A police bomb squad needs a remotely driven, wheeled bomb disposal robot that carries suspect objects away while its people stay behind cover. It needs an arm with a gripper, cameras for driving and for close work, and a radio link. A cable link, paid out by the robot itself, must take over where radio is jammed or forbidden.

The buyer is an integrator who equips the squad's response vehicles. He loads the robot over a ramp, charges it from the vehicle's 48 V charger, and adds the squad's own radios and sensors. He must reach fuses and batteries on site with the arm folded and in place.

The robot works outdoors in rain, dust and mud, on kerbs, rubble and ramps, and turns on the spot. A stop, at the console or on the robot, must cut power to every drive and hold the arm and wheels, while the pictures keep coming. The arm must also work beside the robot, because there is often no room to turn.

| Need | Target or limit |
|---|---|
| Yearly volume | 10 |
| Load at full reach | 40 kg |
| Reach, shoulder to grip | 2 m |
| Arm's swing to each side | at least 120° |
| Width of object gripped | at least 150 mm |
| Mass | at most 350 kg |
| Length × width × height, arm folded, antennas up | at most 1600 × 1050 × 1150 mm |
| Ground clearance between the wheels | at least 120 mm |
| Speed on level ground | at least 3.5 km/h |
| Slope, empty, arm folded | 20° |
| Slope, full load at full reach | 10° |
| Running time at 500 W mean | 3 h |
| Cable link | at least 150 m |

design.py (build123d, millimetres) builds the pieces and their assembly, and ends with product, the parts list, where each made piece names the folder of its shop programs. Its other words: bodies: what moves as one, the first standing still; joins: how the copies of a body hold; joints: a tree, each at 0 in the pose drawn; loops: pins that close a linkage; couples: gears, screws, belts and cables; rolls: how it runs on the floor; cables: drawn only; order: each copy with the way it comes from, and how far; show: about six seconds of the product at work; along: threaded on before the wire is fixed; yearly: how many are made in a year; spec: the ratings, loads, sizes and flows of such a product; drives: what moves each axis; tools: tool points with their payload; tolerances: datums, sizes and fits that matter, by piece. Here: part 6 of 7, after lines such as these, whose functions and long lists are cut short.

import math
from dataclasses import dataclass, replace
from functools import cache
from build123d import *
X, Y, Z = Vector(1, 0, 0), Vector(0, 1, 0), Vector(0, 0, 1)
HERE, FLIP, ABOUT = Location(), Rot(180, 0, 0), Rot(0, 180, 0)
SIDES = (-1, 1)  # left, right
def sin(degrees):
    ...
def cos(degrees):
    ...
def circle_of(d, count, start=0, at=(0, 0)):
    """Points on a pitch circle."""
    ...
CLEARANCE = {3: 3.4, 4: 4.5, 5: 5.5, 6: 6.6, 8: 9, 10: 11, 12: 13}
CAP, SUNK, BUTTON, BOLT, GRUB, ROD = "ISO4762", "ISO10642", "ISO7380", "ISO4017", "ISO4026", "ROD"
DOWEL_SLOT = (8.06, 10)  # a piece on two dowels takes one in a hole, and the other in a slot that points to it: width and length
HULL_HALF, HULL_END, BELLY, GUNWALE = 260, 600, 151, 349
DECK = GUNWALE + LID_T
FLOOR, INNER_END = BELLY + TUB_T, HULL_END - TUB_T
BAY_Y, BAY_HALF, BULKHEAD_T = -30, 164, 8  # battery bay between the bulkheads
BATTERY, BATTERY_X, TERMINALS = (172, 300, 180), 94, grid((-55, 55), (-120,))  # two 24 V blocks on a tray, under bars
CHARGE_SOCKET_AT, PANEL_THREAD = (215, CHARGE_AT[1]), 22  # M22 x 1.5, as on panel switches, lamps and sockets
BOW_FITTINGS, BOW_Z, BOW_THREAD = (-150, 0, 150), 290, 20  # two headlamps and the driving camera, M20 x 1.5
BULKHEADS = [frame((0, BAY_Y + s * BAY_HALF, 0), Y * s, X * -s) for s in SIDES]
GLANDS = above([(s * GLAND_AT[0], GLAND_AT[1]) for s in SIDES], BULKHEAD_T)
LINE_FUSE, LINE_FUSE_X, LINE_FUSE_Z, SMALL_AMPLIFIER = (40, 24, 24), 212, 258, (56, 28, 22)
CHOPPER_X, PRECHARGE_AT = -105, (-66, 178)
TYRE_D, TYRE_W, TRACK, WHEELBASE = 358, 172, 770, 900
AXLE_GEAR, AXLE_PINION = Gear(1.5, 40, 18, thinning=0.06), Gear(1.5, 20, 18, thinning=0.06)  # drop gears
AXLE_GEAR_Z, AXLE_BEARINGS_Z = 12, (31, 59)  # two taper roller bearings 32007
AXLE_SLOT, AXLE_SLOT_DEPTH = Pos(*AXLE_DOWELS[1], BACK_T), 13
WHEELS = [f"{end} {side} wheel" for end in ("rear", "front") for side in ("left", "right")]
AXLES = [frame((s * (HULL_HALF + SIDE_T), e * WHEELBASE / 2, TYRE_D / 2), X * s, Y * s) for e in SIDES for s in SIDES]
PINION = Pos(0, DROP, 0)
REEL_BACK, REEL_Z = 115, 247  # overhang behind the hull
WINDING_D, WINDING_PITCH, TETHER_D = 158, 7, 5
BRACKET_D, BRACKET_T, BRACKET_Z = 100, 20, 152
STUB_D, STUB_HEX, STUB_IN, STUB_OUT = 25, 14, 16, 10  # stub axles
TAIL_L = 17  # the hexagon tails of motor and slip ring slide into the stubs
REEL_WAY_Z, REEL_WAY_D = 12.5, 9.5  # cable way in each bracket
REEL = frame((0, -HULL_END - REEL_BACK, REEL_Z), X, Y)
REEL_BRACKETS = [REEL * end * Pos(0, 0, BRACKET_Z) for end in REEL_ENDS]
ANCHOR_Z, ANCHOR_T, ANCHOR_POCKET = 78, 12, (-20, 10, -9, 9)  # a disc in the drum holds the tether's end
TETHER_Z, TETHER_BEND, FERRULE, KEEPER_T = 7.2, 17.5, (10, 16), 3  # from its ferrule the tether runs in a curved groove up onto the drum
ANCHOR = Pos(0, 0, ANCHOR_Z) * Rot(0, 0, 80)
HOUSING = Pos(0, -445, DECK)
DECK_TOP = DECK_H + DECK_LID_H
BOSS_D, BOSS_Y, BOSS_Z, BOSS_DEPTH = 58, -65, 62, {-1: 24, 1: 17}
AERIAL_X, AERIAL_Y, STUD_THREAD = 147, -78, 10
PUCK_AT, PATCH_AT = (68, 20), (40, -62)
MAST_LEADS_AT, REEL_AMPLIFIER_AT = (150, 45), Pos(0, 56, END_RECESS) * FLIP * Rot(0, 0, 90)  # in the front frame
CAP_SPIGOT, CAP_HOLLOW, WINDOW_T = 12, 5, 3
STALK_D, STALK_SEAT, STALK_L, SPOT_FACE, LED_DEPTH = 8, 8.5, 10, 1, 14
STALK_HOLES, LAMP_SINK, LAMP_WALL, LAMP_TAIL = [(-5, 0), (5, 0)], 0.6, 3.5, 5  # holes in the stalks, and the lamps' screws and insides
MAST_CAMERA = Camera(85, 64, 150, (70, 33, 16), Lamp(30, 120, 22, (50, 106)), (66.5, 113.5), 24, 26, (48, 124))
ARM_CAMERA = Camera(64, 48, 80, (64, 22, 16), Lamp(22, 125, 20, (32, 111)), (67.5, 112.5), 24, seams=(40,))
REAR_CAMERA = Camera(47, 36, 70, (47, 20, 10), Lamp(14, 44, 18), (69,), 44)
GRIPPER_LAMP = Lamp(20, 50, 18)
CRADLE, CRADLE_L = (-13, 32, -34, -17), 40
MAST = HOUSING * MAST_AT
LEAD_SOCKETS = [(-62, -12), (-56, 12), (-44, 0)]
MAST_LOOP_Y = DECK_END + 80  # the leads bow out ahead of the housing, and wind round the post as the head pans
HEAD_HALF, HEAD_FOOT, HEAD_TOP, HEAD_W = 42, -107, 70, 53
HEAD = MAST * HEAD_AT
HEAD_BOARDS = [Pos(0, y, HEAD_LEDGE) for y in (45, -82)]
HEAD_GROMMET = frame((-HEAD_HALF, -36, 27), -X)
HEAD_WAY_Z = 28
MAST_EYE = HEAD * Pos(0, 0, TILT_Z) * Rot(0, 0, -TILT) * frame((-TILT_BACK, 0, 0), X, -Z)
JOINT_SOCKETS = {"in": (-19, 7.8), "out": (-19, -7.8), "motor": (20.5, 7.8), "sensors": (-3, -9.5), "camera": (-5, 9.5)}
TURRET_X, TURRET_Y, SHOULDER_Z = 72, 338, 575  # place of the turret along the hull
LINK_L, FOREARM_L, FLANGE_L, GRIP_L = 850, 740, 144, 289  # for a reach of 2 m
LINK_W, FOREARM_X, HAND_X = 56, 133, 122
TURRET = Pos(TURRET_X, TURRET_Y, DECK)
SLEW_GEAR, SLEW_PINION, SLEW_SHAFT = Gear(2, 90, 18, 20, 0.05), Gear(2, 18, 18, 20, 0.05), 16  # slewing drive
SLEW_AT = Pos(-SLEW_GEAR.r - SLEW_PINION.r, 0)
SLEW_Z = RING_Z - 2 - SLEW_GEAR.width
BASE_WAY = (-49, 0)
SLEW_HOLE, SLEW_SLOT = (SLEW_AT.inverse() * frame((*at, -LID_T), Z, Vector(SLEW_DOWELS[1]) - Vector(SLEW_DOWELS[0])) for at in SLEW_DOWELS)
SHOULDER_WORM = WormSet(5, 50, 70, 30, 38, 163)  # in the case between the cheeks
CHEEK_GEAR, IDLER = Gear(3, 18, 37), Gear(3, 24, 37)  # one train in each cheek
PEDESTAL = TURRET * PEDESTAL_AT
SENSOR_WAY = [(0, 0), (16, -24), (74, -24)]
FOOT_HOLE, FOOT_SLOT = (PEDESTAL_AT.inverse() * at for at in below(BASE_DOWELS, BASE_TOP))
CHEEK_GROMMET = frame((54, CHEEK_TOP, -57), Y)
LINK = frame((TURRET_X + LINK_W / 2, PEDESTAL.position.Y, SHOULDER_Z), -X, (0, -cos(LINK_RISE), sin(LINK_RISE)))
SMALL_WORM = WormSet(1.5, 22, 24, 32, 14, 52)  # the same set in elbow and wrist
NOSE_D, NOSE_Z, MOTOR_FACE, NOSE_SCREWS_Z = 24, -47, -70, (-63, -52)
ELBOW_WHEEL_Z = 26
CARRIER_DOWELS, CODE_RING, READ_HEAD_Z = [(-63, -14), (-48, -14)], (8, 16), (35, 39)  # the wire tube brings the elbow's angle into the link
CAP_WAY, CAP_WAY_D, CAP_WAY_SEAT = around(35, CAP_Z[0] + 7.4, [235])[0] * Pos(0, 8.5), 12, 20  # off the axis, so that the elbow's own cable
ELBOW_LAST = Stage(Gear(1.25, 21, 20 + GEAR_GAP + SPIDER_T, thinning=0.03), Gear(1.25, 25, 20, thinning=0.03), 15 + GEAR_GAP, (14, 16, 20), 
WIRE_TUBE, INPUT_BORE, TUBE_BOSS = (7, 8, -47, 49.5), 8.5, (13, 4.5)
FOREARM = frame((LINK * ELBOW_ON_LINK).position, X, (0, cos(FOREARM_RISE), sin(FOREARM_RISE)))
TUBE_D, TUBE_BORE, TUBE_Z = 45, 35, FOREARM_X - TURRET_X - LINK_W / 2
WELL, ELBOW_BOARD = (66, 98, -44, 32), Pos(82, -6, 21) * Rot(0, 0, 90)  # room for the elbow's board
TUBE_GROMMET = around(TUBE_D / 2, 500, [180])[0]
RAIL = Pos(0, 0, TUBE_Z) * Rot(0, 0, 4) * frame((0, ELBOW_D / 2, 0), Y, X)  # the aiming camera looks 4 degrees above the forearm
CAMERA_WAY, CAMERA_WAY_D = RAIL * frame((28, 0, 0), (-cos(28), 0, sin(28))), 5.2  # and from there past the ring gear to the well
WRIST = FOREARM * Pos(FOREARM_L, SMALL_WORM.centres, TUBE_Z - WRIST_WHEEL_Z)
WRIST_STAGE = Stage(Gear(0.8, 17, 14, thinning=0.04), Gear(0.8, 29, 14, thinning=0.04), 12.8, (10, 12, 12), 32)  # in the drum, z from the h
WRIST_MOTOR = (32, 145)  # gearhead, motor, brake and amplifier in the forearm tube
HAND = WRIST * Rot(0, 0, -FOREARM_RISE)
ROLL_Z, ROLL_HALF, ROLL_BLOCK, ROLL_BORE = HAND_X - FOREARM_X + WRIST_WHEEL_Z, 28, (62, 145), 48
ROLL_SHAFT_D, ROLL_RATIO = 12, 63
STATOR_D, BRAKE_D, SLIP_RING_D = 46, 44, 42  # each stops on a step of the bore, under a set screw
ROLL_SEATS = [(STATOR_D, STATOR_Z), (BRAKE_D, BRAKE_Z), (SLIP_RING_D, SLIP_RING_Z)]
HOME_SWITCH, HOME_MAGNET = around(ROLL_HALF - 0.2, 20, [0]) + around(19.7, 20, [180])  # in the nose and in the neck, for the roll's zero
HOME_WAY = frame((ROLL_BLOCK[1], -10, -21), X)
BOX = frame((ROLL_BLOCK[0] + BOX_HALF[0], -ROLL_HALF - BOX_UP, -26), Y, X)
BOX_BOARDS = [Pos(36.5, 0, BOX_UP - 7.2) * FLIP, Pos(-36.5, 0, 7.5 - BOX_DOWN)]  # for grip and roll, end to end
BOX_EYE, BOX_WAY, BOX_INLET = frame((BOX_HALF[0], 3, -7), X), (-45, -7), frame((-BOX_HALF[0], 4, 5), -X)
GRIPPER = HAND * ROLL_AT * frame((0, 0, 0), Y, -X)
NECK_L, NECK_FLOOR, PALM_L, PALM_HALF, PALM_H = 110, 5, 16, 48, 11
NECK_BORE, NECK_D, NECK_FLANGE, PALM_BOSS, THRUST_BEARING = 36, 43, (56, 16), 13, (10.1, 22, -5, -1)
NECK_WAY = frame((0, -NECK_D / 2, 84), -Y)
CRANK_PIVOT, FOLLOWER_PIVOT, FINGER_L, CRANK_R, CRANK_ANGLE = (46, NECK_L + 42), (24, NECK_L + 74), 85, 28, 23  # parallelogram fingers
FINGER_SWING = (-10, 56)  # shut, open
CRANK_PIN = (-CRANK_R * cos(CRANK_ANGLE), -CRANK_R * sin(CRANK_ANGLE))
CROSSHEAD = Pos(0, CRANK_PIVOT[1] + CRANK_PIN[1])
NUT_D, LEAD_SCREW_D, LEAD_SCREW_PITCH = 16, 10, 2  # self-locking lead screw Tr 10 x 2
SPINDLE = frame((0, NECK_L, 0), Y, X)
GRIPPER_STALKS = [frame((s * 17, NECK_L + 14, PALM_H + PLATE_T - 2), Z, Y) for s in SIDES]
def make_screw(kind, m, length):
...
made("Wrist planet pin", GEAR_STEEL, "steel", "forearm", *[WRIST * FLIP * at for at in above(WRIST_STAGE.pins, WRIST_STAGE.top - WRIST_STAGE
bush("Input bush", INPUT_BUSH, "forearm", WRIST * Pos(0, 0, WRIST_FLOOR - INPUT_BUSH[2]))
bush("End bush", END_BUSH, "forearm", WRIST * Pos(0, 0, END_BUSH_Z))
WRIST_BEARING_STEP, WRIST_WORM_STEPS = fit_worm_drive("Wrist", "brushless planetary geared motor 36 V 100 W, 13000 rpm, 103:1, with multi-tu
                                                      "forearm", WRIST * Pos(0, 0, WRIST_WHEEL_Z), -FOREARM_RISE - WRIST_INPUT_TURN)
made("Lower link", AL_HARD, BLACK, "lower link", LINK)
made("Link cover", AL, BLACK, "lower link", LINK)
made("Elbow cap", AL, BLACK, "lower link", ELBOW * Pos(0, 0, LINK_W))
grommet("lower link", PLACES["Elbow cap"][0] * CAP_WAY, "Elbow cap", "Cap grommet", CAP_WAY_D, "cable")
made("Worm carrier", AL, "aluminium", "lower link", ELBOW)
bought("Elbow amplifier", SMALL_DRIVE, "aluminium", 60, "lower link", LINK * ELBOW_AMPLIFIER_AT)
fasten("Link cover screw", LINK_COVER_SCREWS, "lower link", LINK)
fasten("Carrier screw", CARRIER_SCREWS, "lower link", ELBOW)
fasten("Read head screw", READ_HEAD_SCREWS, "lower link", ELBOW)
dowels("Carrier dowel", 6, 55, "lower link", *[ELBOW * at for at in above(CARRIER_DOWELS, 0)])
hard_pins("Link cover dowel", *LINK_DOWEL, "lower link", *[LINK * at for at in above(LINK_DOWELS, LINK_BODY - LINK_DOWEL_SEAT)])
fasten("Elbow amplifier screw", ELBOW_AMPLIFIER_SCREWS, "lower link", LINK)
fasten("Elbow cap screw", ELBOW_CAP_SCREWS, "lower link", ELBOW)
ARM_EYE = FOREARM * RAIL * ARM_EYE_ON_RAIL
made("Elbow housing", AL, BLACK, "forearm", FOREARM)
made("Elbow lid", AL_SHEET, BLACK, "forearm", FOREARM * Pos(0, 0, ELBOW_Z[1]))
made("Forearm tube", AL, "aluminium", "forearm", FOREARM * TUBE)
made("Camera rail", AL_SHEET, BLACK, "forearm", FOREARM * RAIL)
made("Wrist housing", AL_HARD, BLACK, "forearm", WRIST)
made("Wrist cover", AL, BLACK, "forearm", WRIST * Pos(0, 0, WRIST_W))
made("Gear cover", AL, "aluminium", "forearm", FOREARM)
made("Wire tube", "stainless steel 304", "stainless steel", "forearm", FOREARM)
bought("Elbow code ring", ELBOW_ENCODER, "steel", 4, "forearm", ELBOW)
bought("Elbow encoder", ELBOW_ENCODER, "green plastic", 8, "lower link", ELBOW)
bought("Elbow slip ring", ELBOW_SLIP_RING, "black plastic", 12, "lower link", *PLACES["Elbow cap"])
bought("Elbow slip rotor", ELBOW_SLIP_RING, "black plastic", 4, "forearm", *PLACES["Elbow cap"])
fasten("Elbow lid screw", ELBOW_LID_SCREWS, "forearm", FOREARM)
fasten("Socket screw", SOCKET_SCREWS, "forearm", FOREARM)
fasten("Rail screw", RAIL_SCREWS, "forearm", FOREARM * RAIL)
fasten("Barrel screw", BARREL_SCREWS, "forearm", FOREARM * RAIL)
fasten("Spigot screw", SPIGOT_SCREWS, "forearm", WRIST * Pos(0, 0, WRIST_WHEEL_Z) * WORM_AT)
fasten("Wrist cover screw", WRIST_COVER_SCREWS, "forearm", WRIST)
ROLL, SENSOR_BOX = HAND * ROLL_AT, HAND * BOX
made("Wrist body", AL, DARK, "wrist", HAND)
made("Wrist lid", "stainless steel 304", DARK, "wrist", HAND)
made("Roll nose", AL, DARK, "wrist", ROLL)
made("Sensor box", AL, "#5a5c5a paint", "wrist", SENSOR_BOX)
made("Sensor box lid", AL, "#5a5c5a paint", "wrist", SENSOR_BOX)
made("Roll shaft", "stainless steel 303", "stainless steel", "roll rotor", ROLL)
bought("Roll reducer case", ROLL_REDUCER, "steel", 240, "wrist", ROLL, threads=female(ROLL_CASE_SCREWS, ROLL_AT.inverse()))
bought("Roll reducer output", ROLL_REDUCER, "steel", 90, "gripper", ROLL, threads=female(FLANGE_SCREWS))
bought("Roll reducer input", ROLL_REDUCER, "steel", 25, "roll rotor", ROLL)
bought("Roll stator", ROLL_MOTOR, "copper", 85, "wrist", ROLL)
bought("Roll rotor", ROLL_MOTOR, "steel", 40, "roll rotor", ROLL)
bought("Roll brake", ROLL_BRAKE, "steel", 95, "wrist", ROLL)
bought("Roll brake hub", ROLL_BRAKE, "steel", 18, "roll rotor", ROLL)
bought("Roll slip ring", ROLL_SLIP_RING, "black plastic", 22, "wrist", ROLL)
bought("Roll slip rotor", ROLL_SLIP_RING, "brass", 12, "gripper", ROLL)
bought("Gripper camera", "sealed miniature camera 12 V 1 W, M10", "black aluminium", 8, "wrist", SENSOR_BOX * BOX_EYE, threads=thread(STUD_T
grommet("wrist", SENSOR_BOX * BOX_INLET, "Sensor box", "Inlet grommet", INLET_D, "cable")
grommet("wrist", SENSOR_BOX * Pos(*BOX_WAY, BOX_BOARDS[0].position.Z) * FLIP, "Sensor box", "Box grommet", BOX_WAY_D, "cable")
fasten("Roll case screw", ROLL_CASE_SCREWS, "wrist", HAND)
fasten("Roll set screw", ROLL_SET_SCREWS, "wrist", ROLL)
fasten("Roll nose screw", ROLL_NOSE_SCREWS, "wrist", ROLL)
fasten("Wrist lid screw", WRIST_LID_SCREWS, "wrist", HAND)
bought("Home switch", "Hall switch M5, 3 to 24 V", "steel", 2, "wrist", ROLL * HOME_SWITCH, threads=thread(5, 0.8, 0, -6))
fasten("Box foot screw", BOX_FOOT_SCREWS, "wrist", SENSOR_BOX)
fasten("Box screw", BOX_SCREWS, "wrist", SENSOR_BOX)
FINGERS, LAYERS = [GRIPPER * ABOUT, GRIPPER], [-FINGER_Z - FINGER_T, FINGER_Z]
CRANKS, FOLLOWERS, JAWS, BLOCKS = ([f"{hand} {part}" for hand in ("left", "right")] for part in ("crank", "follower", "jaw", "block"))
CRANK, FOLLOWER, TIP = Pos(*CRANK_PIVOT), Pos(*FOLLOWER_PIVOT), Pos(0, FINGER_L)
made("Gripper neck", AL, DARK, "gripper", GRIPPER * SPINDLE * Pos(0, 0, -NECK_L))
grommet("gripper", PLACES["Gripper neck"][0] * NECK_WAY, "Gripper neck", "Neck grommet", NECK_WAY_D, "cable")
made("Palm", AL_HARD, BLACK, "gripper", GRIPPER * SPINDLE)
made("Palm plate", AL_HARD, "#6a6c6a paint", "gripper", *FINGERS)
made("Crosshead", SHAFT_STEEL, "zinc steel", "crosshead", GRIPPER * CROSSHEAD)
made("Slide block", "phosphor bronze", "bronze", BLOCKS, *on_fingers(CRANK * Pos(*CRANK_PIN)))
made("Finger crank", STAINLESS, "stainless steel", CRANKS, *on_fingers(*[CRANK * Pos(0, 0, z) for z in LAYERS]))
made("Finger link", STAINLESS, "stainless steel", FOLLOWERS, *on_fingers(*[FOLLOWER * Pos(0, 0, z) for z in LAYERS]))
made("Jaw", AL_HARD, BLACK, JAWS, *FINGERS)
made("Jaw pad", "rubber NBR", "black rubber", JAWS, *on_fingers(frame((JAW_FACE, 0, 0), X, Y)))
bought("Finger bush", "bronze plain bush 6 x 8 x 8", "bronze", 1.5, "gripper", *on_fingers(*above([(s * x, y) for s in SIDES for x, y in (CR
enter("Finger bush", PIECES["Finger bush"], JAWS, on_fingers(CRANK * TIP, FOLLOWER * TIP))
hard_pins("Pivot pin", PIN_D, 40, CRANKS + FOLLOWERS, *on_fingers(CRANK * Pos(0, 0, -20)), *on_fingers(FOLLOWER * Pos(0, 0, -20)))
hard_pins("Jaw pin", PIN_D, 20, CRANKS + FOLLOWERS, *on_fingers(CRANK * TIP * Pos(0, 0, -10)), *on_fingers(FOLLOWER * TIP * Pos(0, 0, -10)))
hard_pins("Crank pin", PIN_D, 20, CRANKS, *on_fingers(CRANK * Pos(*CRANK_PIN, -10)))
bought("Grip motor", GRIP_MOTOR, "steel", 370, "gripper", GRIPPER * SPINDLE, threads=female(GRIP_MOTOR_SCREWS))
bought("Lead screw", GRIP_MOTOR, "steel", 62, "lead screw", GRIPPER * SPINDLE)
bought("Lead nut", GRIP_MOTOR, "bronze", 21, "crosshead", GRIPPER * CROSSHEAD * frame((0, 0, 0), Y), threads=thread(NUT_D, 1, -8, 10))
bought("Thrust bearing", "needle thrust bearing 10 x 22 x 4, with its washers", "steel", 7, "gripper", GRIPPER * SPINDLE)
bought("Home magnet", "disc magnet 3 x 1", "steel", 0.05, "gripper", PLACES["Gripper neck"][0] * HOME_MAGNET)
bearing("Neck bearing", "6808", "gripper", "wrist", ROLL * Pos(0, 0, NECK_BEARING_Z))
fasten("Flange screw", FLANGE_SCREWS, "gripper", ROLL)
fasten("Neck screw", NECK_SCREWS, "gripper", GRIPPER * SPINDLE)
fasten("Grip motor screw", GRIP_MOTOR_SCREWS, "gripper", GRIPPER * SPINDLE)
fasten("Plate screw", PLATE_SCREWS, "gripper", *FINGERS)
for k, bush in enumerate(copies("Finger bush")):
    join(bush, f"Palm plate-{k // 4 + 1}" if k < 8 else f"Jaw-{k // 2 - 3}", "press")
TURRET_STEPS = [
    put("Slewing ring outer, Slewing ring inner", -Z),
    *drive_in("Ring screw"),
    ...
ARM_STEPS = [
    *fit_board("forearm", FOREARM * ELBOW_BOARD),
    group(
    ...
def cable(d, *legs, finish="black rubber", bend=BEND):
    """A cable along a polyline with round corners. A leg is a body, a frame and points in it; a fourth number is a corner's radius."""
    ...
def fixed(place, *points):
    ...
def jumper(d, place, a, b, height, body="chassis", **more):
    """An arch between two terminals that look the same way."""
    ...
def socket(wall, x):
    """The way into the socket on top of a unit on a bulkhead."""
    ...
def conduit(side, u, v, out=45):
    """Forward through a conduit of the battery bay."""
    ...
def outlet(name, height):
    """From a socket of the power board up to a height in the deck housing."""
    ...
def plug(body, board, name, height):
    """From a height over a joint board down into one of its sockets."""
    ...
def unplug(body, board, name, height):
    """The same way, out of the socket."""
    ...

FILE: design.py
def to_the_reel_amplifier(y):
    return fixed(FRONT_END * REEL_AMPLIFIER_AT, (0, y, SMALL_AMPLIFIER[2] + 20), (0, y, SMALL_AMPLIFIER[2]))


def onto_the_drum(turn):
    """Round the centre of the anchor's groove, as two corners of the given angle."""
    corner = TETHER_BEND / cos(turn / 2)
    return [(r * sin(k * turn), -r * cos(k * turn), 0) for r, k in ((TETHER_BEND, 0), (corner, 0.5), (corner, 1.5), (TETHER_BEND, 2))]


def past_the_screws(lamp, d):
    """From the hole in a lamp's tail to its LED."""
    aside = (CLEARANCE[3] + d) / 2
    return (0, 0, LAMP_TAIL), (aside, 0, lamp.stalk_z + STALK_HOLES[0][0] - 2), (aside, 0, lamp.length - LED_DEPTH)


def lamp_leads(body, place, camera, d, loop):
    """From the camera module out through its cap, and into the tail of each lamp."""
    leads = []
    for stalk, angle in zip(camera.stalks, camera.lamp_angles):
        x, y, lamp = 3.6 * cos(angle), 3.6 * sin(angle), camera.lamp
        tail = (body, place * lamp_on(stalk, lamp), (0, 0, lamp.stalk_z - camera.stalk_z - loop), *past_the_screws(lamp, d))
        leads.append(cable(d, (body, place, (x, y, CAP_SPIGOT), (x, y, -loop)), tail))
    return leads


REAR_WALL, FRONT_WALL = BULKHEADS
RED = {"finish": "red rubber"}
POLE = Pos(0, BAY_Y + TERMINALS[0][1], FLOOR + BATTERY[2] + 4.2)
SUPPLY_CABLES = [
    cable(8, fixed(POLE, (-31, 0, 0), (31, 0, 0))),
    cable(8, fixed(POLE, (160, 34, 3), (200, 34, 3)), fixed(REAR_WALL * GLANDS[1], (0, 0, -38), (0, 0, 67)), fixed(REAR_WALL, (10, 262, 75), (10, 262, 38)), **RED),
    cable(8, fixed(POLE, (-157, 0, 0), (-191, 0, 0)), fixed(REAR_WALL * GLANDS[0], (0, 0, -30), (0, 0, 62)), fixed(REAR_WALL, (-80, 314, 70), (-80, 314, 38))),
    cable(8, fixed(REAR_WALL, (10, 216, 38), (10, 216, 90), (0, 290, 130)), fixed(HOUSING, (-155, -77, -60), (-155, -77, 58)), **RED),
    cable(8, fixed(HOUSING, (-155, -53, 58), (-155, -53, -50)), fixed(REAR_WALL, (-100, 300, 130), (-100, 254, 90), (-100, 254, 60)), **RED),
    jumper(8, REAR_WALL, (-96, 222, 60), (-36, 222, 60), 90, **RED),
    jumper(8, REAR_WALL, (-40, 254, 60), (-40, 314, 38), 90, **RED),
    jumper(4, REAR_WALL, (-108, 246, 60), (-LINE_FUSE_X, 270, 32), 76, **RED),
    cable(4, fixed(REAR_WALL, (-LINE_FUSE_X, 246, 32), (-LINE_FUSE_X, 246, 48), (-180, 186, 48), (55, 186, 48), (55, 318, 48)), socket(REAR_WALL, 55), **RED),
    cable(4, fixed(REAR_WALL, (-5, 314, 38), (-5, 314, 56), (60, 318, 56)), socket(REAR_WALL, 60)),
    cable(5, fixed(REAR_WALL, (LINE_FUSE_X, 246, 32), (LINE_FUSE_X, 246, 56)), *conduit(1, -10, 6, 56), fixed(FRONT_WALL, (-LINE_FUSE_X, 246, 56), (-LINE_FUSE_X, 246, 32)), **RED),
    cable(5, fixed(FRONT_WALL, (-LINE_FUSE_X, 270, 32), (-LINE_FUSE_X, 270, 56), (-222, 290, 110)), fixed(Pos(*CHARGE_SOCKET_AT), (4, -130, 296), (4, 0, 296), (4, 0, DECK - 30)), **RED),
    jumper(8, REAR_WALL, (LINE_FUSE_X, 270, 32), (10, 228, 38), 66, **RED),
    cable(5, fixed(Pos(*CHARGE_SOCKET_AT), (-4, 0, DECK - 30), (-4, 0, 276)), fixed(FRONT_WALL, (-204, 276, 104), (180, 280, 104), (180, 280, 38))),
    cable(7, fixed(REAR_WALL, (-95, 318, 21)), socket(REAR_WALL, -137)),
    cable(7, fixed(REAR_WALL, (5, 318, 21)), socket(REAR_WALL, 137)),
    cable(12, fixed(REAR_WALL, (-22, 314, 38), (-22, 314, 100)), *conduit(1, 6, -8, 88), fixed(FRONT_WALL, (180, 198, 88), (180, 198, 38))),
    *[cable(7, fixed(FRONT_WALL, (174, y, 38), (174, y, out), (x, 318, out)), socket(FRONT_WALL, x)) for x, y, out in ((145, 264, 70), (67, 248, 70), (-27, 232, 78), (-137, 216, 78))],
    jumper(5, FRONT_WALL, (188, 220, 38), (LINE_FUSE_X, LINE_FUSE_Z, 32), 56),
    jumper(6, FRONT_WALL, (188, 236, 38), (CHOPPER_X, 226, 42), 92),
    *[jumper(3, REAR_WALL, (x, y, 60), (u, PRECHARGE_AT[1] - 6, 34), 76, **RED) for x, y, u in ((-26, 222, -36), (-50, 244, -50))],
]
MOTOR_CABLES = [
    *[cable(7, fixed(HERE, (s * 65, -WHEELBASE / 2, 264), (s * 65, -WHEELBASE / 2, 318), (s * 183, -320, 318)), socket(REAR_WALL, s * 183)) for s in SIDES],
    cable(7, fixed(HERE, (-65, WHEELBASE / 2, 264), (-65, WHEELBASE / 2, 292), (-218, WHEELBASE / 2, 292), (-218, 252, 292), (73, 245, 292), (73, 195, 318)), socket(FRONT_WALL, -73)),
    cable(7, fixed(HERE, (65, WHEELBASE / 2, 264), (65, WHEELBASE / 2, 290), (186, WHEELBASE / 2, 298)), socket(FRONT_WALL, -183)),
    cable(7, fixed(HERE, (-186, TURRET_Y - 38, 258), (-186, 230, 258), (-99, 215, 318)), socket(FRONT_WALL, 99)),
    cable(7, ("turret", TURRET, (0, -40, -186), (0, -72, -186), (70, -72, -186)), fixed(HERE, (170, 340, 172), (240, 270, 172), (150, 206, 172), (-21, 206, 172), (-21, 206, 318)), socket(FRONT_WALL, 21)),
    *[cable(d, fixed(REEL_BRACKETS[0], (0, u, -STUB_IN), (-2, u, REEL_WAY_Z + 0.6), (REEL_BACK + 60, u, REEL_WAY_Z)), fixed(HOUSING, (-158, u - 40, -60), (-158, u - 40, 70), (-50, 30 + u, 70)),
            to_the_reel_amplifier(18 + u)) for d, u in ((4.5, -1.6), (3, 2.3))],
    cable(3, fixed(REEL_BRACKETS[1], (0, 0, TAIL_L - STUB_IN), (0, 0, REEL_WAY_Z), (REEL_BACK + 60, 0, REEL_WAY_Z)), fixed(HOUSING, (158, -40, -60), (158, -40, 70), (114, -40, 70), (114, -40, 51))),
    cable(3, ("reel", REEL * ANCHOR, (-12, 0, BRACKET_Z - STUB_IN - 24 - ANCHOR_Z), (-18, 0, TETHER_Z), (ANCHOR_POCKET[1] - FERRULE[1], 0, TETHER_Z)), bend=3.1),
    cable(TETHER_D, ("reel", REEL * ANCHOR * Pos(ANCHOR_POCKET[1], TETHER_BEND, TETHER_Z), *onto_the_drum(76))),
]
CONTROL_CABLES = [
    cable(5, fixed(HOUSING, *outlet("converter", 46), (-152, -48, 46), (-152, -48, -36), (95, 60, -43)), socket(REAR_WALL, 95)),
    *[cable(3, fixed(HOUSING, *outlet(f"{which} contactor", 40), (-152, y, 40), (-152, y, -70)), fixed(REAR_WALL, *end))
      for which, y, end in (("first", -34, ((-82, 285, 50), (-82, 266, 50))), ("second", -22, ((-130, 200, 130), (-90, 172, 90), (-90, 172, 34))))],
    cable(3, fixed(REAR_WALL, (-66, 172, 34), (-66, 172, 72), (-66, 240, 72), (-54, 262, 72), (-54, 262, 60))),
    jumper(3, REAR_WALL, (-54, 234, 60), (-78, 238, 60), 82),
    jumper(3, REAR_WALL, (-106, 234, 60), (-135, 236, 36), 72),
    cable(3, fixed(HOUSING, *outlet("key switch", 73), (-125, 35, 73), (-156, 35, 73))),
    cable(3, fixed(HOUSING, *outlet("stop button", BOSS_Z), (144, BOSS_Y, BOSS_Z))),
    cable(4, fixed(HOUSING, *outlet("watchdog", 72), (5, -41, 72), (5, -41, 51))),
    *[cable(4, fixed(HOUSING, *outlet(name, 68), (x, y, 68), (x, y, z)))
      for name, x, y, z in (("computer", 5, -52, 51), ("data", 5, -74, 51), ("gas sensor", -40, 44, 35), ("first radio", 26, 44, 37), ("second radio", 92, 44, 37))],
    cable(4, fixed(HOUSING, *outlet("drive rail", 57), (-158, 8, 57), (-158, 8, -54), (66, 8, -54)), fixed(REAR_WALL, (66, 276, 70), (66, 276, 38))),
    *[jumper(3, HOUSING, (a, 0, 51), (b, 56, z), 66) for a, b, z in ((5, -40, 35), (27, 26, 37), (93, 92, 37))],
    *[cable(3, fixed(HOUSING, (*a, z), (*a, 82), (*b, 82), (*b, DECK_TOP - 12)))
      for a, z, b in (((26, 70), 37, (-AERIAL_X, AERIAL_Y)), ((92, 70), 37, (AERIAL_X, AERIAL_Y)), ((71, -20), 51, PUCK_AT), ((5, -30), 51, PATCH_AT))],
    cable(4, fixed(HOUSING, (102, 0, 51), (102, 0, DECK_TOP - CRADLE[2])), fixed(BACK_EYE, (0, 0, CAP_SPIGOT))),
    *lamp_leads("chassis", BACK_EYE, REAR_CAMERA, 1.5, 26),
    cable(4, fixed(REAR_WALL, (-58, 322, 38)), fixed(HOUSING, (-58, 20, -39), (-152, 20, -39), (-152, 20, 56), (0, 20, 56)), to_the_reel_amplifier(0)),
    cable(3, fixed(HOUSING, (49, 0, 51), (49, 0, 64)), to_the_reel_amplifier(-18)),
    *[cable(4, fixed(HOUSING, *outlet(f"{which} headlamp", 52), (-150, y, 52), (-150, y, -55), (s * 226, 80, -60)), *conduit(s, 0, 15),
            fixed(HERE, (s * 234, 380, 280), (s * 234, 515, BOW_Z), (bow, 525, BOW_Z), (bow, HULL_END - 30, BOW_Z)))
      for which, s, y, bow in (("left", -1, -10, BOW_FITTINGS[0]), ("right", 1, 0, BOW_FITTINGS[2]))],
    cable(4, fixed(HOUSING, (114, -20, 51), (114, -20, 70), (152, -20, 70), (152, -20, -60), (236, 80, -70)), *conduit(1, 10, 9),
          fixed(HERE, (242, 380, 274), (242, 505, 274), (0, 515, BOW_Z), (0, HULL_END - 30, BOW_Z))),
    cable(3, fixed(HOUSING, (114, 0, 51), (114, 0, 70), (152, 0, 70), (152, 0, -60)), fixed(REAR_WALL, (170, 280, 90), (170, 280, 36))),
    jumper(3, REAR_WALL, (150, 280, 36), (-150, 280, 36), 66),
    cable(3, fixed(REAR_WALL, (-170, 280, 36), (-170, 280, 55)), *conduit(-1, 10, 8, 55), fixed(FRONT_WALL, (218, 272, 55), (218, 272, 32))),
    jumper(3, FRONT_WALL, (206, 272, 32), (132, 280, 36), 50),
    *[jumper(3, FRONT_WALL, (a, 280, 36), (b, 280, 36), 50) for a, b in ((112, 54), (34, -40), (-60, -150))],
]
MAST_LEAD_ENDS = [((-147, 40, 47), *outlet("mast", 47)[::-1]), ((-150, 70, 40), (-124, 70, 38)), ((-147, 70, 46), (-124, 70, 45))]
TILT_BOARD, PAN_BOARD = (HEAD * board for board in HEAD_BOARDS)
MAST_CABLES = [
    *[cable(4, ("head", TABLE, (x, y, -8), (x, y, -40, 60)), fixed(HOUSING, (u - 163, MAST_LOOP_Y, 100, 70), (u - 153, MAST_LOOP_Y, 45 + v, 22), (u - 150, 132, 45 + v), (u - 150, 98, 45 + v), *end))
      for (x, y), (u, v), end in zip(LEAD_SOCKETS, circle_of(5.4, 3, 150), MAST_LEAD_ENDS)],
    *[cable(3, ("head", TABLE, (x, y, 7.6), (20, u, 8)), ("head", HEAD, (u, HEAD_FOOT - 6, HEAD_WAY_Z), (u, -96, HEAD_WAY_Z), *by), plug("head", PAN_BOARD, name, height))
      for (x, y), u, by, name, height in zip(LEAD_SOCKETS, (-3.2, 0, 3.2), ([], [(0, -62, HEAD_WAY_Z), (-22, -62, 46)], []), ("in", "sensors", "motor"), (15, 34, 15))],
    cable(3, unplug("head", PAN_BOARD, "out", 33), ("head", HEAD, (-30, -50, 44), (-30, 30, 44)), plug("head", TILT_BOARD, "in", 33)),
    cable(3, ("head", HEAD, (12, 22, 34), (12, 32, 34)), plug("head", TILT_BOARD, "motor", 23)),
    cable(2.5, ("head", HEAD, (-3, 22, 34)), plug("head", TILT_BOARD, "sensors", 23)),
    cable(3.5, ("camera", MAST_EYE, (0, -2, CAP_SPIGOT), (0, -2, -62, 24)), ("head", HEAD * HEAD_GROMMET, (0, 0, 60, 24), (0, 0, -22)), plug("head", PAN_BOARD, "camera", 16)),
    *lamp_leads("camera", MAST_EYE, MAST_CAMERA, 2, 34),
]


def up_the_turret(u, v):
    """From a slack loop on the floor of the hull, through the slewing ring into the left cheek."""
    x, y = BASE_WAY[0] + u, BASE_WAY[1] + v
    return fixed(HERE, (-110 + 3 * u, 240, 176), (-110 + 3 * u, TURRET_Y + 3 * v, 176)), ("turret", TURRET, (x, y, -185), (x, y, 60))


def to_the_elbow(u, depth):
    """Out of the cheek, along the link and into its cap."""
    x, z = CHEEK_GROMMET.position.X, CHEEK_GROMMET.position.Z + u
    return (
        ("turret", PEDESTAL, (x, -40, z), (x, 86, z, 42)),
        ("lower link", LINK, (300, 10, 85 - u, 400), (620, -36, 73 - u, 380)),
        ("lower link", ELBOW * Pos(0, 0, LINK_W) * CAP_WAY, (0, -u, 44, 35), (0, -u, -depth)),
    )


def to_the_roll_drive(board, name, at, x, d):
    """From a socket in the sensor box, through its grommet, to the rim of a part of diameter d in the wrist."""
    across, rim = (BOX * Pos(*at)).position, ROLL_Z - d / 2
    return unplug("wrist", board, name, 10.2), ("wrist", SENSOR_BOX, (*at, 3)), ("wrist", HAND, (across.X, -26, across.Z), (x, -11, -19), (x, 0, rim - 0.7))


WRIST_BOARD, (GRIP_BOARD, ROLL_BOARD) = FOREARM * ELBOW_BOARD, (SENSOR_BOX * board for board in BOX_BOARDS)

WRIST_MOTOR_END, TUBE_WAY, BOX_LEADS = FOREARM_L + MOTOR_FACE - WRIST_MOTOR[1], TUBE_GROMMET.position.Z, circle_of(4.4, 5, 0, BOX_WAY)
ARM_CABLES = [
    cable(5, fixed(FRONT_WALL, (LINE_FUSE_X, 245, 32), (LINE_FUSE_X, 245, 100)), *up_the_turret(-2.6, 1), *to_the_elbow(-2.6, 43),
          ("lower link", ELBOW, (-1.5, 12.5, 43), (-45, 21, 43), (-140, 14, 45), (-140, 14, 27))),
    cable(5, fixed(HOUSING, *outlet("arm", 80), (-158, 28, 60), (-158, 28, -50), (-200, 100, -70)), *conduit(-1, 0, -8, 70), *up_the_turret(2.6, 1), *to_the_elbow(2.6, 29.5)),
    cable(5, ("forearm", FOREARM, (0, 0, WIRE_TUBE[2] - 3), (-0.9, 0, 58.4, 15.2), (76, 0, 58.4)), plug("forearm", WRIST_BOARD, "in", 17)),
    cable(3, fixed(FRONT_WALL, (44, 200, 36), (44, 200, 60)), *up_the_turret(0, -3.4), ("turret", PEDESTAL, (72, -24, -62), *[(min(x, 70), y, -88.1) for x, y in SENSOR_WAY[:0:-1]], (2.2, -3.3, -88.1))),
    *[cable(d, ("lower link", LINK, (672, y, 20), (x, y, 20), (x, end, ELBOW_WHEEL_Z), (640, end, ELBOW_WHEEL_Z))) for d, x, y, end in ((7, 610, 15, -40), (4, 622, 2, -28))],
    cable(2, ("lower link", ELBOW, (-16, 6, READ_HEAD_Z[1]), (-16, 6, 46.5), (-34, 16, 46.5), (-128, 18, 46.5), (-128, 18, 27))),
    cable(3, ("forearm", FOREARM * RAIL, (5.5, 0, 14.5), (6, 0, 6.4), (21.4, 0, -1.8)), ("forearm", FOREARM * CAMERA_WAY, (0, 0, -4), (0, 0, -64)), plug("forearm", WRIST_BOARD, "camera", 13)),
    *lamp_leads("forearm", ARM_EYE, ARM_CAMERA, 2, 30),
    cable(4, ("forearm", FOREARM, (WRIST_MOTOR_END, 8, TUBE_Z), (90, 2, 43)), plug("forearm", WRIST_BOARD, "out", 22)),
    cable(4, ("wrist", ROLL_BOARD, (*JOINT_SOCKETS["in"], 3.3)), ("wrist", SENSOR_BOX * BOX_INLET, (0, 0, -13), (0, 0, 26, 18)),
          ("forearm", FOREARM, (FOREARM_L, -38, TUBE_Z - 20, 20), (FOREARM_L - 60, -115, TUBE_Z - 10, 50), (TUBE_WAY, -115, TUBE_Z, 50), (TUBE_WAY, 0, TUBE_Z), (WRIST_MOTOR_END, 0, TUBE_Z))),
    cable(3, unplug("wrist", ROLL_BOARD, "out", 12.2), plug("wrist", GRIP_BOARD, "in", 12.2), bend=3.1),
    cable(2, ("wrist", SENSOR_BOX * BOX_EYE, (0, 0, -7), (0, 0, -13)), ("wrist", SENSOR_BOX, (40, 11, -4), (-20, 11, 6)), plug("wrist", ROLL_BOARD, "camera", 13)),
    *[cable(d, *to_the_roll_drive(board, name, at, FLANGE_L + sum(ends) / 2 + u, rim)) for at, (d, board, name, u, (rim, ends)) in zip(BOX_LEADS, (
        (2.5, ROLL_BOARD, "motor", 0, ROLL_SEATS[0]), (2.5, GRIP_BOARD, "motor", 3, ROLL_SEATS[2]), (1.5, GRIP_BOARD, "sensors", 1, ROLL_SEATS[2]),
        (1.2, ROLL_BOARD, "sensors", -4, ROLL_SEATS[0]), (1.5, GRIP_BOARD, "camera", 2, ROLL_SEATS[2])))],
    cable(1.5, ("wrist", HAND, (97, 2, ROLL_Z - STATOR_D / 2), (97, 2, -19), (84, 2, -19), (84, 2, ROLL_Z - BRAKE_D / 2))),
    cable(1.5, ("wrist", ROLL * HOME_SWITCH, (0, 0, 4), (0, 0, 14)), ("wrist", HAND * HOME_WAY, (0, 0, 9), (0, 0, -45)), ("wrist", HAND, (96, -2, ROLL_Z - STATOR_D / 2 - 0.5))),
    cable(2.5, ("gripper", ROLL, (0, -1, -8), (0, -1, NECK_L - PALM_BOSS - 86))),
    *[cable(1.2, ("gripper", GRIPPER, (s * 0.7, -8, 1.2), (s * 0.7, NECK_FLOOR + 2, 1.2), (s * 0.7, NECK_FLOOR + 2, 17), (s * 0.7, NECK_WAY.position.Z + 0.6, 16.7), (s * 0.7, NECK_WAY.position.Z + 0.6, 32)),
            ("gripper", GRIPPER * lamp_on(stalk, GRIPPER_LAMP), (0, 0, -14), *past_the_screws(GRIPPER_LAMP, 1.2))) for s, stalk in zip(SIDES, GRIPPER_STALKS)],
]

# ---- Axes


def hinge(name, on, moves, place, axis=None, **more):
    return {"name": name, "type": "hinge", "on": on, "moves": moves, "at": point(place), "axis": list(axis) if axis else way(place), **more}


def spindle(name, on, place, axis=None):
    """A shaft that turns all round, as a body of its own."""
    return hinge(name, on, name, place, axis)


def geared(follows, drive, ratio, follower, driver, **more):
    return {"follows": follows, "drive": drive, "ratio": ratio, "between": [follower, driver], **more}


def motor(joint, case, shaft, rated, peak, speed, brake=True):
    return {"joint": joint, "by": [case, shaft], "rated": rated, "peak": peak, "speed": speed, "brake": brake}


SHUT, OPEN = (CRANK_R * sin(swing - CRANK_ANGLE) - CRANK_PIN[1] for swing in FINGER_SWING)
BLOCK_TRAVEL = [-CRANK_R * cos(angle) - CRANK_PIN[0] for angle in (0, FINGER_SWING[1] - CRANK_ANGLE)]

# Each range is that of its own two links. The controller also keeps the folded arm off the reel, mast, pedestal and floor
JOINTS = [
    *[spindle(wheel, "chassis", axle * Pos(0, 0, AXLE_BEARINGS_Z[1]), X) for wheel, axle in zip(WHEELS, AXLES)],
    *[spindle(pinion, "chassis", axle * PINION, X) for pinion, axle in zip(PINIONS, AXLES)],
    spindle("reel", "chassis", REEL),
    hinge("pan", "chassis", "head", MAST, range=[-178, 178]),
    hinge("tilt", "head", "camera", HEAD, range=[-35, 75]),
    hinge("turret", "chassis", "turret", TURRET, range=[-150, 150], after={"shoulder": -60, "elbow": 50}),
    spindle("slew pinion", "chassis", TURRET * SLEW_AT * Pos(0, 0, SLEW_Z)),
    hinge("shoulder", "turret", "lower link", PEDESTAL, range=[-168, 4], after={"elbow": 150}),
    spindle("left idler", "turret", PLACES["Idler"][0], X),
    spindle("right idler", "turret", PLACES["Idler"][1], X),
    spindle("cross shaft", "turret", SHAFTS[0]),
    spindle("shoulder worm", "turret", BIG_WORM),
    hinge("elbow", "lower link", "forearm", FOREARM, range=[-15, 255]),
    spindle("elbow wheel", "lower link", ELBOW),
    spindle("spider", "lower link", PLACES["Elbow sun"][0]),
    *[spindle(f"{name.lower()} planet {k}", on, place, X) for name, on in (("Elbow", "lower link"), ("First", "spider")) for k, place in enumerate(PLACES[f"{name} planet"], 1)],
    spindle("elbow worm", "lower link", PLACES["Worm"][0]),
    hinge("wrist", "forearm", "wrist", WRIST, range=[-85, 95]),
    spindle("wrist wheel", "forearm", WRIST),
    *[spindle(f"wrist planet {k}", "forearm", place, X) for k, place in enumerate(PLACES["Wrist planet"], 1)],
    spindle("wrist worm", "forearm", PLACES["Worm"][1]),
    hinge("wrist roll", "wrist", "gripper", ROLL),
    spindle("roll rotor", "wrist", ROLL),
    {"name": "grip", "type": "slide", "on": "gripper", "moves": "crosshead", "at": point(GRIPPER * CROSSHEAD), "axis": list(Y), "range": [SHUT, OPEN]},
    spindle("lead screw", "gripper", GRIPPER * SPINDLE),
    *[spindle(crank, "gripper", finger * CRANK) for crank, finger in zip(CRANKS, FINGERS)],
    *[spindle(follower, "gripper", finger * FOLLOWER) for follower, finger in zip(FOLLOWERS, FINGERS)],
    *[spindle(jaw, crank, finger * CRANK * TIP) for jaw, crank, finger in zip(JAWS, CRANKS, FINGERS)],
    *[{"name": slider, "type": "slide", "on": "crosshead", "moves": slider, "at": point(place), "axis": way(place, 1, 0, 0), "range": BLOCK_TRAVEL} for slider, place in zip(BLOCKS, PLACES["Slide block"])],
]
LOOPS = [
    *[{"between": [slider, crank], "at": point(place), "axis": list(Z)} for slider, crank, place in zip(BLOCKS, CRANKS, PLACES["Slide block"])],
    *[{"between": [jaw, follower], "at": point(finger * FOLLOWER * TIP), "axis": list(Z)} for jaw, follower, finger in zip(JAWS, FOLLOWERS, FINGERS)],
]
STAR_RATIO, PLANET_RATIO = (ELBOW_LAST.ring.teeth / gear.teeth for gear in (ELBOW_LAST.sun, ELBOW_LAST.planet))
COUPLES = [
    *[geared(pinion, wheel, -AXLE_GEAR.teeth / AXLE_PINION.teeth, f"Axle pinion-{k}", f"Axle gear-{k}") for k, (pinion, wheel) in enumerate(zip(PINIONS, WHEELS), 1)],
    geared("slew pinion", "turret", -SLEW_GEAR.teeth / SLEW_PINION.teeth, "Slew pinion-1", "Slew gear-1"),
    geared("left idler", "shoulder", -CHEEK_GEAR.teeth / IDLER.teeth, "Idler-1", "Cheek gear-3"),
    geared("right idler", "shoulder", -CHEEK_GEAR.teeth / IDLER.teeth, "Idler-2", "Cheek gear-4"),
    geared("cross shaft", "right idler", -IDLER.teeth / CHEEK_GEAR.teeth, "Cheek gear-2", "Idler-2"),
    geared("shoulder worm", "cross shaft", -SHOULDER_WORM.teeth, "Shoulder worm-1", "Shoulder wheel-1"),
    *[geared(f"elbow planet {k}", "elbow", PLANET_RATIO, f"Elbow planet-{k}", "Elbow reducer case-1") for k in range(1, 5)],
    geared("spider", "elbow planet 1", -STAR_RATIO / PLANET_RATIO, "Elbow sun-1", "Elbow planet-1"),
    *[geared(f"first planet {k}", "elbow", (1 + STAR_RATIO) * PLANET_RATIO, f"First planet-{k}", "Elbow reducer case-1") for k in range(1, 5)],
    geared("elbow wheel", "first planet 1", STAR_RATIO * (2 + STAR_RATIO) / (1 + STAR_RATIO) / PLANET_RATIO, "Elbow reducer input-1", "First planet-1"),
    geared("elbow worm", "elbow wheel", -SMALL_WORM.teeth, "Worm-1", "Worm wheel-1"),
    *[geared(f"wrist planet {k}", "wrist", WRIST_STAGE.ring.teeth / WRIST_STAGE.planet.teeth, f"Wrist planet-{k}", "Wrist reducer case-1") for k in range(1, 5)],
    geared("wrist wheel", "wrist planet 1", -WRIST_STAGE.planet.teeth / WRIST_STAGE.sun.teeth, "Wrist reducer input-1", "Wrist planet-1"),
    geared("wrist worm", "wrist wheel", -SMALL_WORM.teeth, "Worm-2", "Worm wheel-2"),
    geared("roll rotor", "wrist roll", -ROLL_RATIO, "Roll reducer input-1", "Roll reducer output-1", unit=True),
    geared("lead screw", "grip", -360 / LEAD_SCREW_PITCH, "Lead screw-1", "Lead nut-1", unit=True),
]
# The ratings are those of the gearing; the motors' current is limited to them. With 40 kg at full reach:
#   shoulder  990 N m   worm flanks 550 MPa (660 allowed, DIN 3996); cheek gears 1490 MPa at the root with shocks (860 for long life), 1560 on the flank without; idler bearings 37 kN of 75;
#                       free play 0.6 degrees
#   elbow     515 N m   18.2:1 planetary; worm flanks 430 MPa (520 allowed); worm thrust 1.3 kN; the ring gear gives 0.03 mm, of 0.08 in the mesh.
#                       Its amplifier allows 12 A to start the worm from rest, and 8.5 A once it runs
#   wrist     180 N m   4.41:1 planetary; worm flanks 490 MPa; worm thrust 1.8 kN; the ring gear gives 0.04 mm, of 0.07 in the mesh. From rest (worm
#                       friction 0.14) the motor gives 218 N m at its rated 3.2 A and 240 at 3.5 A; once it runs, its amplifier allows 2.5 A
#   roll      the tilting moment is a couple on two bearings 54 apart, 2.2 kN of 4.2 on the neck's
#   grip      744 N on each shut jaw, which holds 1.9 times the load at a friction of 0.5; the screw locks itself. Slide blocks 29 MPa on the flat and 40 on
#             the pin; the hardened pivot pins bend at 520 MPa
#   wheels    the mesh's 6.3 kN at peak puts 3.2 kN on each needle bearing of a pinion (10 and 8.5 static), and none on the gearhead
# It tips at 20 degrees forward and 17 to the side then; with the load ahead of the wheels the controller drives at 0.3 m/s and on slopes of 10 degrees at most
DRIVES = [
    *[motor(wheel, f"Wheel motor-{k}", f"Wheel motor shaft-{k}", 70, 170, 360) for k, wheel in enumerate(WHEELS, 1)],
    motor("reel", "Reel motor-1", "Reel motor shaft-1", 5, 8, 1800, False),  # follows 4 km/h down to the last layer; the controller halts with five turns left
    motor("pan", "Pan motor-1", "Pan motor shaft-1", 5, 6, 45, False),
    motor("tilt", "Tilt motor-1", "Tilt motor shaft-1", 3, 4, 30, False),
    motor("turret", "Slew motor-1", "Slew motor shaft-1", 200, 340, 10),
    motor("shoulder", "Shoulder motor-1", "Shoulder motor hub-1", 1000, 1400, 7.5),
    motor("elbow", "Elbow motor-1", "Elbow motor shaft-1", 520, 750, 10),
    motor("wrist", "Wrist motor-1", "Wrist motor shaft-1", 185, 240, 5.4),
    motor("wrist roll", "Roll stator-1", "Roll rotor-1", 12, 28, 45),
    motor("grip", "Grip motor-1", "Lead screw-1", 5300, 6500, 2.7, False),
]
# Pieces that are screwed together while their dowel holes are drilled and reamed stay together as a marked set
REAMED_TOGETHER = [
    ["Lower link", "Link cover"],
    ["Lower link", "Elbow reducer core"],
    ["Wrist housing", "Wrist reducer core"],
    ["Left cheek", "Left cheek cover"],
    ["Right cheek", "Right cheek cover"],
]
SLOTTED = {"Worm case": FOOT_SLOT, "Slew bracket": SLEW_SLOT, "Axle back plate": AXLE_SLOT, "Axle housing": AXLE_SLOT * FLIP}
TOLERANCES = {
    "together": REAMED_TOGETHER,
    **{piece: {"features": [{"at": point(slot, 0, s * DOWEL_SLOT[0] / 2, -2), "place": 0.02} for s in SIDES]} for piece, slot in SLOTTED.items()},
}
UNDER_THE_ELBOW = "Lid screw-29"
ORDER = [
    *HULL_STEPS,
    group("deck", put("Hull lid"), *DECK_STEPS, *MAST_STEPS, *TURRET_STEPS),
    put("@deck", Z, 220),
    put(UNDER_THE_ELBOW, path=[[0, 0, 24], [0, -300, 0]]),
    put(", ".join(screw for screw in copies("Lid screw") if screw != UNDER_THE_ELBOW), Z, 33),
    *ARM_STEPS,
    *CLOSING_STEPS,
]

if __name__ == "__main__":
    assembly = Compound(
        children=[
            PLACES["Tub"][0] * make_tub(),  # Tub-1
            PLACES["Left hull side"][0] * make_left_hull_side(),  # Left hull side-1
            PLACES["Right hull side"][0] * make_right_hull_side(),  # Right hull side-1
            PLACES["Rear bulkhead"][0] * make_rear_bulkhead(),  # Rear bulkhead-1
            PLACES["Front bulkhead"][0] * make_front_bulkhead(),  # Front bulkhead-1
            PLACES["Battery tray"][0] * make_battery_tray(),  # Battery tray-1
            PLACES["Top frame"][0] * make_top_frame(),  # Top frame-1
            *[place * make_conduit() for place in PLACES["Conduit"]],  # Conduit
            PLACES["Hull lid"][0] * make_hull_lid(),  # Hull lid-1
            PLACES["Hand hole cover"][0] * make_hand_hole_cover(),  # Hand hole cover-1
            PLACES["Battery hatch"][0] * make_battery_hatch(),  # Battery hatch-1
            PLACES["Charge cover"][0] * make_charge_cover(),  # Charge cover-1
            PLACES["Stern gasket"][0] * make_stern_gasket(),  # Stern gasket-1
            PLACES["Bay gasket"][0] * make_bay_gasket(),  # Bay gasket-1
            PLACES["Lid gasket"][0] * make_lid_gasket(),  # Lid gasket-1
            PLACES["Hatch gasket"][0] * make_hatch_gasket(),  # Hatch gasket-1
            PLACES["Service gasket"][0] * make_service_gasket(),  # Service gasket-1
            PLACES["Hand hole gasket"][0] * make_hand_hole_gasket(),  # Hand hole gasket-1
            *[place * make_bay_vent() for place in PLACES["Bay vent"]],  # Bay vent
            *[place * make_hatch_vent() for place in PLACES["Hatch vent"]],  # Hatch vent
            *[place * make_drain_valve() for place in PLACES["Drain valve"]],  # Drain valve
            *[place * make_battery_gland() for place in PLACES["Battery gland"]],  # Battery gland
            *[place * make_dowel(8, 20) for place in PLACES["Lid dowel"]],  # Lid dowel
            *[place * make_battery_bar() for place in PLACES["Battery bar"]],  # Battery bar
            *[place * make_battery_nut() for place in PLACES["Battery nut"]],  # Battery nut
            *[place * make_battery() for place in PLACES["Battery"]],  # Battery
            *[place * make_servo_amplifier() for place in PLACES["Servo amplifier"]],  # Servo amplifier
            *[place * make_contactor() for place in PLACES["Contactor"]],  # Contactor
            PLACES["Main fuse"][0] * make_main_fuse(),  # Main fuse-1
            *[place * make_terminal_cap() for place in PLACES["Terminal cap"]],  # Terminal cap
            PLACES["Junction post"][0] * make_junction_post(),  # Junction post-1
            PLACES["Elbow socket"][0] * make_elbow_socket(),  # Elbow socket-1
            PLACES["Converter fuse"][0] * make_converter_fuse(),  # Converter fuse-1
            PLACES["Charge fuse"][0] * make_charge_fuse(),  # Charge fuse-1
            PLACES["Charge diode"][0] * make_charge_diode(),  # Charge diode-1
            PLACES["Precharge unit"][0] * make_precharge_unit(),  # Precharge unit-1
            PLACES["Brake chopper"][0] * make_brake_chopper(),  # Brake chopper-1
            PLACES["Converter"][0] * make_converter(),  # Converter-1
            *[place * make_fuse_block() for place in PLACES["Fuse block"]],  # Fuse block
            *[place * make_headlamp() for place in PLACES["Headlamp"]],  # Headlamp
            PLACES["Driving camera"][0] * make_driving_camera(),  # Driving camera-1
            *[place * make_panel_nut() for place in PLACES["Panel nut"]],  # Panel nut
            PLACES["Charge socket"][0] * make_charge_socket(),  # Charge socket-1
            PLACES["Charge seal"][0] * make_charge_seal(),  # Charge seal-1
            *[place * make_charge_insert() for place in PLACES["Charge insert"]],  # Charge insert
            *[place * make_screw(SUNK, 6, 22) for place in PLACES["Lid screw"]],  # Lid screw
            *[place * make_screw(SUNK, 5, 16) for place in PLACES["Hatch screw"]],  # Hatch screw
            *[place * make_screw(SUNK, 5, 12) for place in PLACES["Hand hole screw"]],  # Hand hole screw
            *[place * make_screw(SUNK, 4, 16) for place in PLACES["Charge cover screw"]],  # Charge cover screw
            *[place * make_battery_rod() for place in PLACES["Battery rod"]],  # Battery rod
            *[place * make_screw(CAP, 4, 10) for place in PLACES["Rear case screw"]],  # Rear case screw
            *[place * make_screw(CAP, 4, 10) for place in PLACES["Front case screw"]],  # Front case screw
            *[place * make_axle_back_plate() for place in PLACES["Axle back plate"]],  # Axle back plate
            *[place * make_axle_housing() for place in PLACES["Axle housing"]],  # Axle housing
            *[place * make_axle() for place in PLACES["Axle"]],  # Axle
            *[place * make_axle_gear() for place in PLACES["Axle gear"]],  # Axle gear
            *[place * make_axle_pinion() for place in PLACES["Axle pinion"]],  # Axle pinion
            *[place * make_pinion_bearing() for place in PLACES["Pinion bearing"]],  # Pinion bearing
            *[place * make_pinion_end_bearing() for place in PLACES["Pinion end bearing"]],  # Pinion end bearing
            *[place * make_rim_half() for place in PLACES["Rim half"]],  # Rim half
            *[place * make_tyre() for place in PLACES["Tyre"]],  # Tyre
            *[place * make_axle_locknut() for place in PLACES["Axle locknut"]],  # Axle locknut
            *[place * make_axle_seal() for place in PLACES["Axle seal"]],  # Axle seal
            *[place * make_bearing_ring("32007", inner=True) for place in PLACES["Axle bearing inner"]],  # Axle bearing inner
            *[place * make_bearing_ring("32007", inner=False) for place in PLACES["Axle bearing outer"]],  # Axle bearing outer
            *[place * make_wheel_motor() for place in PLACES["Wheel motor"]],  # Wheel motor
            *[place * make_wheel_motor_shaft() for place in PLACES["Wheel motor shaft"]],  # Wheel motor shaft
            *[place * make_screw(SUNK, 6, 20) for place in PLACES["Wheel motor screw"]],  # Wheel motor screw
            *[place * make_screw(CAP, 10, 40) for place in PLACES["Axle bolt"]],  # Axle bolt
            *[place * make_screw(BOLT, 12, 20) for place in PLACES["Wheel bolt"]],  # Wheel bolt
            *[place * make_dowel(8, 30) for place in PLACES["Axle dowel"]],  # Axle dowel
            *[place * make_reel_bracket() for place in PLACES["Reel bracket"]],  # Reel bracket
            *[place * make_reel_stub() for place in PLACES["Reel stub"]],  # Reel stub
            PLACES["Reel drum"][0] * make_reel_drum(),  # Reel drum-1
            *[place * make_reel_flange() for place in PLACES["Reel flange"]],  # Reel flange
            PLACES["Drive disc"][0] * make_drive_disc(),  # Drive disc-1
            PLACES["Tether anchor"][0] * make_tether_anchor(),  # Tether anchor-1
            PLACES["Tether keeper"][0] * make_tether_keeper(),  # Tether keeper-1
            PLACES["Tether ferrule"][0] * make_tether_ferrule(),  # Tether ferrule-1
            *[place * make_screw(CAP, 4, 12) for place in PLACES["Keeper screw"]],  # Keeper screw
            *[place * make_bearing_ring("6805", inner=True) for place in PLACES["Reel bearing inner"]],  # Reel bearing inner
            *[place * make_bearing_ring("6805", inner=False) for place in PLACES["Reel bearing outer"]],  # Reel bearing outer
            PLACES["Tether"][0] * make_tether(),  # Tether-1
            PLACES["Reel motor"][0] * make_reel_motor(),  # Reel motor-1
            PLACES["Reel motor shaft"][0] * make_reel_motor_shaft(),  # Reel motor shaft-1
            PLACES["Reel slip ring"][0] * make_reel_slip_ring(),  # Reel slip ring-1
            PLACES["Reel slip rotor"][0] * make_reel_slip_rotor(),  # Reel slip rotor-1
            *[place * make_screw(SUNK, 3, 10) for place in PLACES["Drum screw"]],  # Drum screw
            *[place * make_screw(CAP, 8, 20) for place in PLACES["Reel bolt"]],  # Reel bolt
            *[place * make_conduit_grommet() for place in PLACES["Conduit grommet"]],  # Conduit grommet
            *[place * make_reel_grommet() for place in PLACES["Reel grommet"]],  # Reel grommet
            PLACES["Deck shell"][0] * make_deck_shell(),  # Deck shell-1
            PLACES["Rear frame"][0] * make_rear_frame(),  # Rear frame-1
            PLACES["Front frame"][0] * make_front_frame(),  # Front frame-1
            PLACES["Panel gasket"][0] * make_panel_gasket(),  # Panel gasket-1
            PLACES["Upper panel"][0] * make_upper_panel(),  # Upper panel-1
            PLACES["Lower panel"][0] * make_lower_panel(),  # Lower panel-1
            PLACES["Right panel"][0] * make_right_panel(),  # Right panel-1
            PLACES["Left deck lid"][0] * make_left_deck_lid(),  # Left deck lid-1
            PLACES["Left vent hood"][0] * make_left_vent_hood(),  # Left vent hood-1
            PLACES["Right deck lid"][0] * make_right_deck_lid(),  # Right deck lid-1
            PLACES["Right vent hood"][0] * make_right_vent_hood(),  # Right vent hood-1
            PLACES["Right switch boss"][0] * make_right_switch_boss(),  # Right switch boss-1
            PLACES["Fuse cover"][0] * make_fuse_cover(),  # Fuse cover-1
            PLACES["Fuse gasket"][0] * make_fuse_gasket(),  # Fuse gasket-1
            *[place * make_handle() for place in PLACES["Handle"]],  # Handle
            *[place * make_coaming() for place in PLACES["Coaming"]],  # Coaming
            *[place * make_vent_membrane() for place in PLACES["Vent membrane"]],  # Vent membrane
            PLACES["Electronics tray"][0] * make_electronics_tray(),  # Electronics tray-1
            PLACES["Power board"][0] * make_power_board(),  # Power board-1
            *[place * make_standoff() for place in PLACES["Standoff"]],  # Standoff
            *[place * make_tray_mount() for place in PLACES["Tray mount"]],  # Tray mount
            PLACES["Computer"][0] * make_computer(),  # Computer-1
            *[place * make_radio() for place in PLACES["Radio"]],  # Radio
            PLACES["Gas sensor"][0] * make_gas_sensor(),  # Gas sensor-1
            PLACES["Reel amplifier"][0] * make_reel_amplifier(),  # Reel amplifier-1
            *[place * make_screw(CAP, 4, 8) for place in PLACES["Reel amplifier screw"]],  # Reel amplifier screw
            PLACES["Isolator"][0] * make_isolator(),  # Isolator-1
            PLACES["Stop button"][0] * make_stop_button(),  # Stop button-1
            PLACES["Key switch"][0] * make_key_switch(),  # Key switch-1
            PLACES["Long antenna"][0] * make_long_antenna(),  # Long antenna-1
            PLACES["Short antenna"][0] * make_short_antenna(),  # Short antenna-1
            PLACES["Satellite antenna"][0] * make_satellite_antenna(),  # Satellite antenna-1
            PLACES["Patch antenna"][0] * make_patch_antenna(),  # Patch antenna-1
            *[place * make_screw(SUNK, 3, 8) for place in PLACES["Shell screw"]],  # Shell screw
            *[place * make_screw(CAP, 5, 20) for place in PLACES["Deck foot screw"]],  # Deck foot screw
            *[place * make_screw(SUNK, 4, 25) for place in PLACES["Deck lid screw"]],  # Deck lid screw
            *[place * make_screw(SUNK, 4, 10) for place in PLACES["Fuse cover screw"]],  # Fuse cover screw
            *[place * make_screw(CAP, 3, 20) for place in PLACES["Panel screw"]],  # Panel screw
            *[place * make_screw(CAP, 4, 10) for place in PLACES["Boss screw"]],  # Boss screw
            *[place * make_screw(CAP, 6, 16) for place in PLACES["Handle screw"]],  # Handle screw
            *[place * make_screw(CAP, 3, 10) for place in PLACES["Hood screw"]],  # Hood screw
            *[place * make_screw(CAP, 4, 10) for place in PLACES["Tray screw"]],  # Tray screw
            *[place * make_screw(CAP, 4, 8) for place in PLACES["Tray case screw"]],  # Tray case screw
            *[place * make_screw(CAP, 3, 6) for place in PLACES["Power board screw"]],  # Power board screw
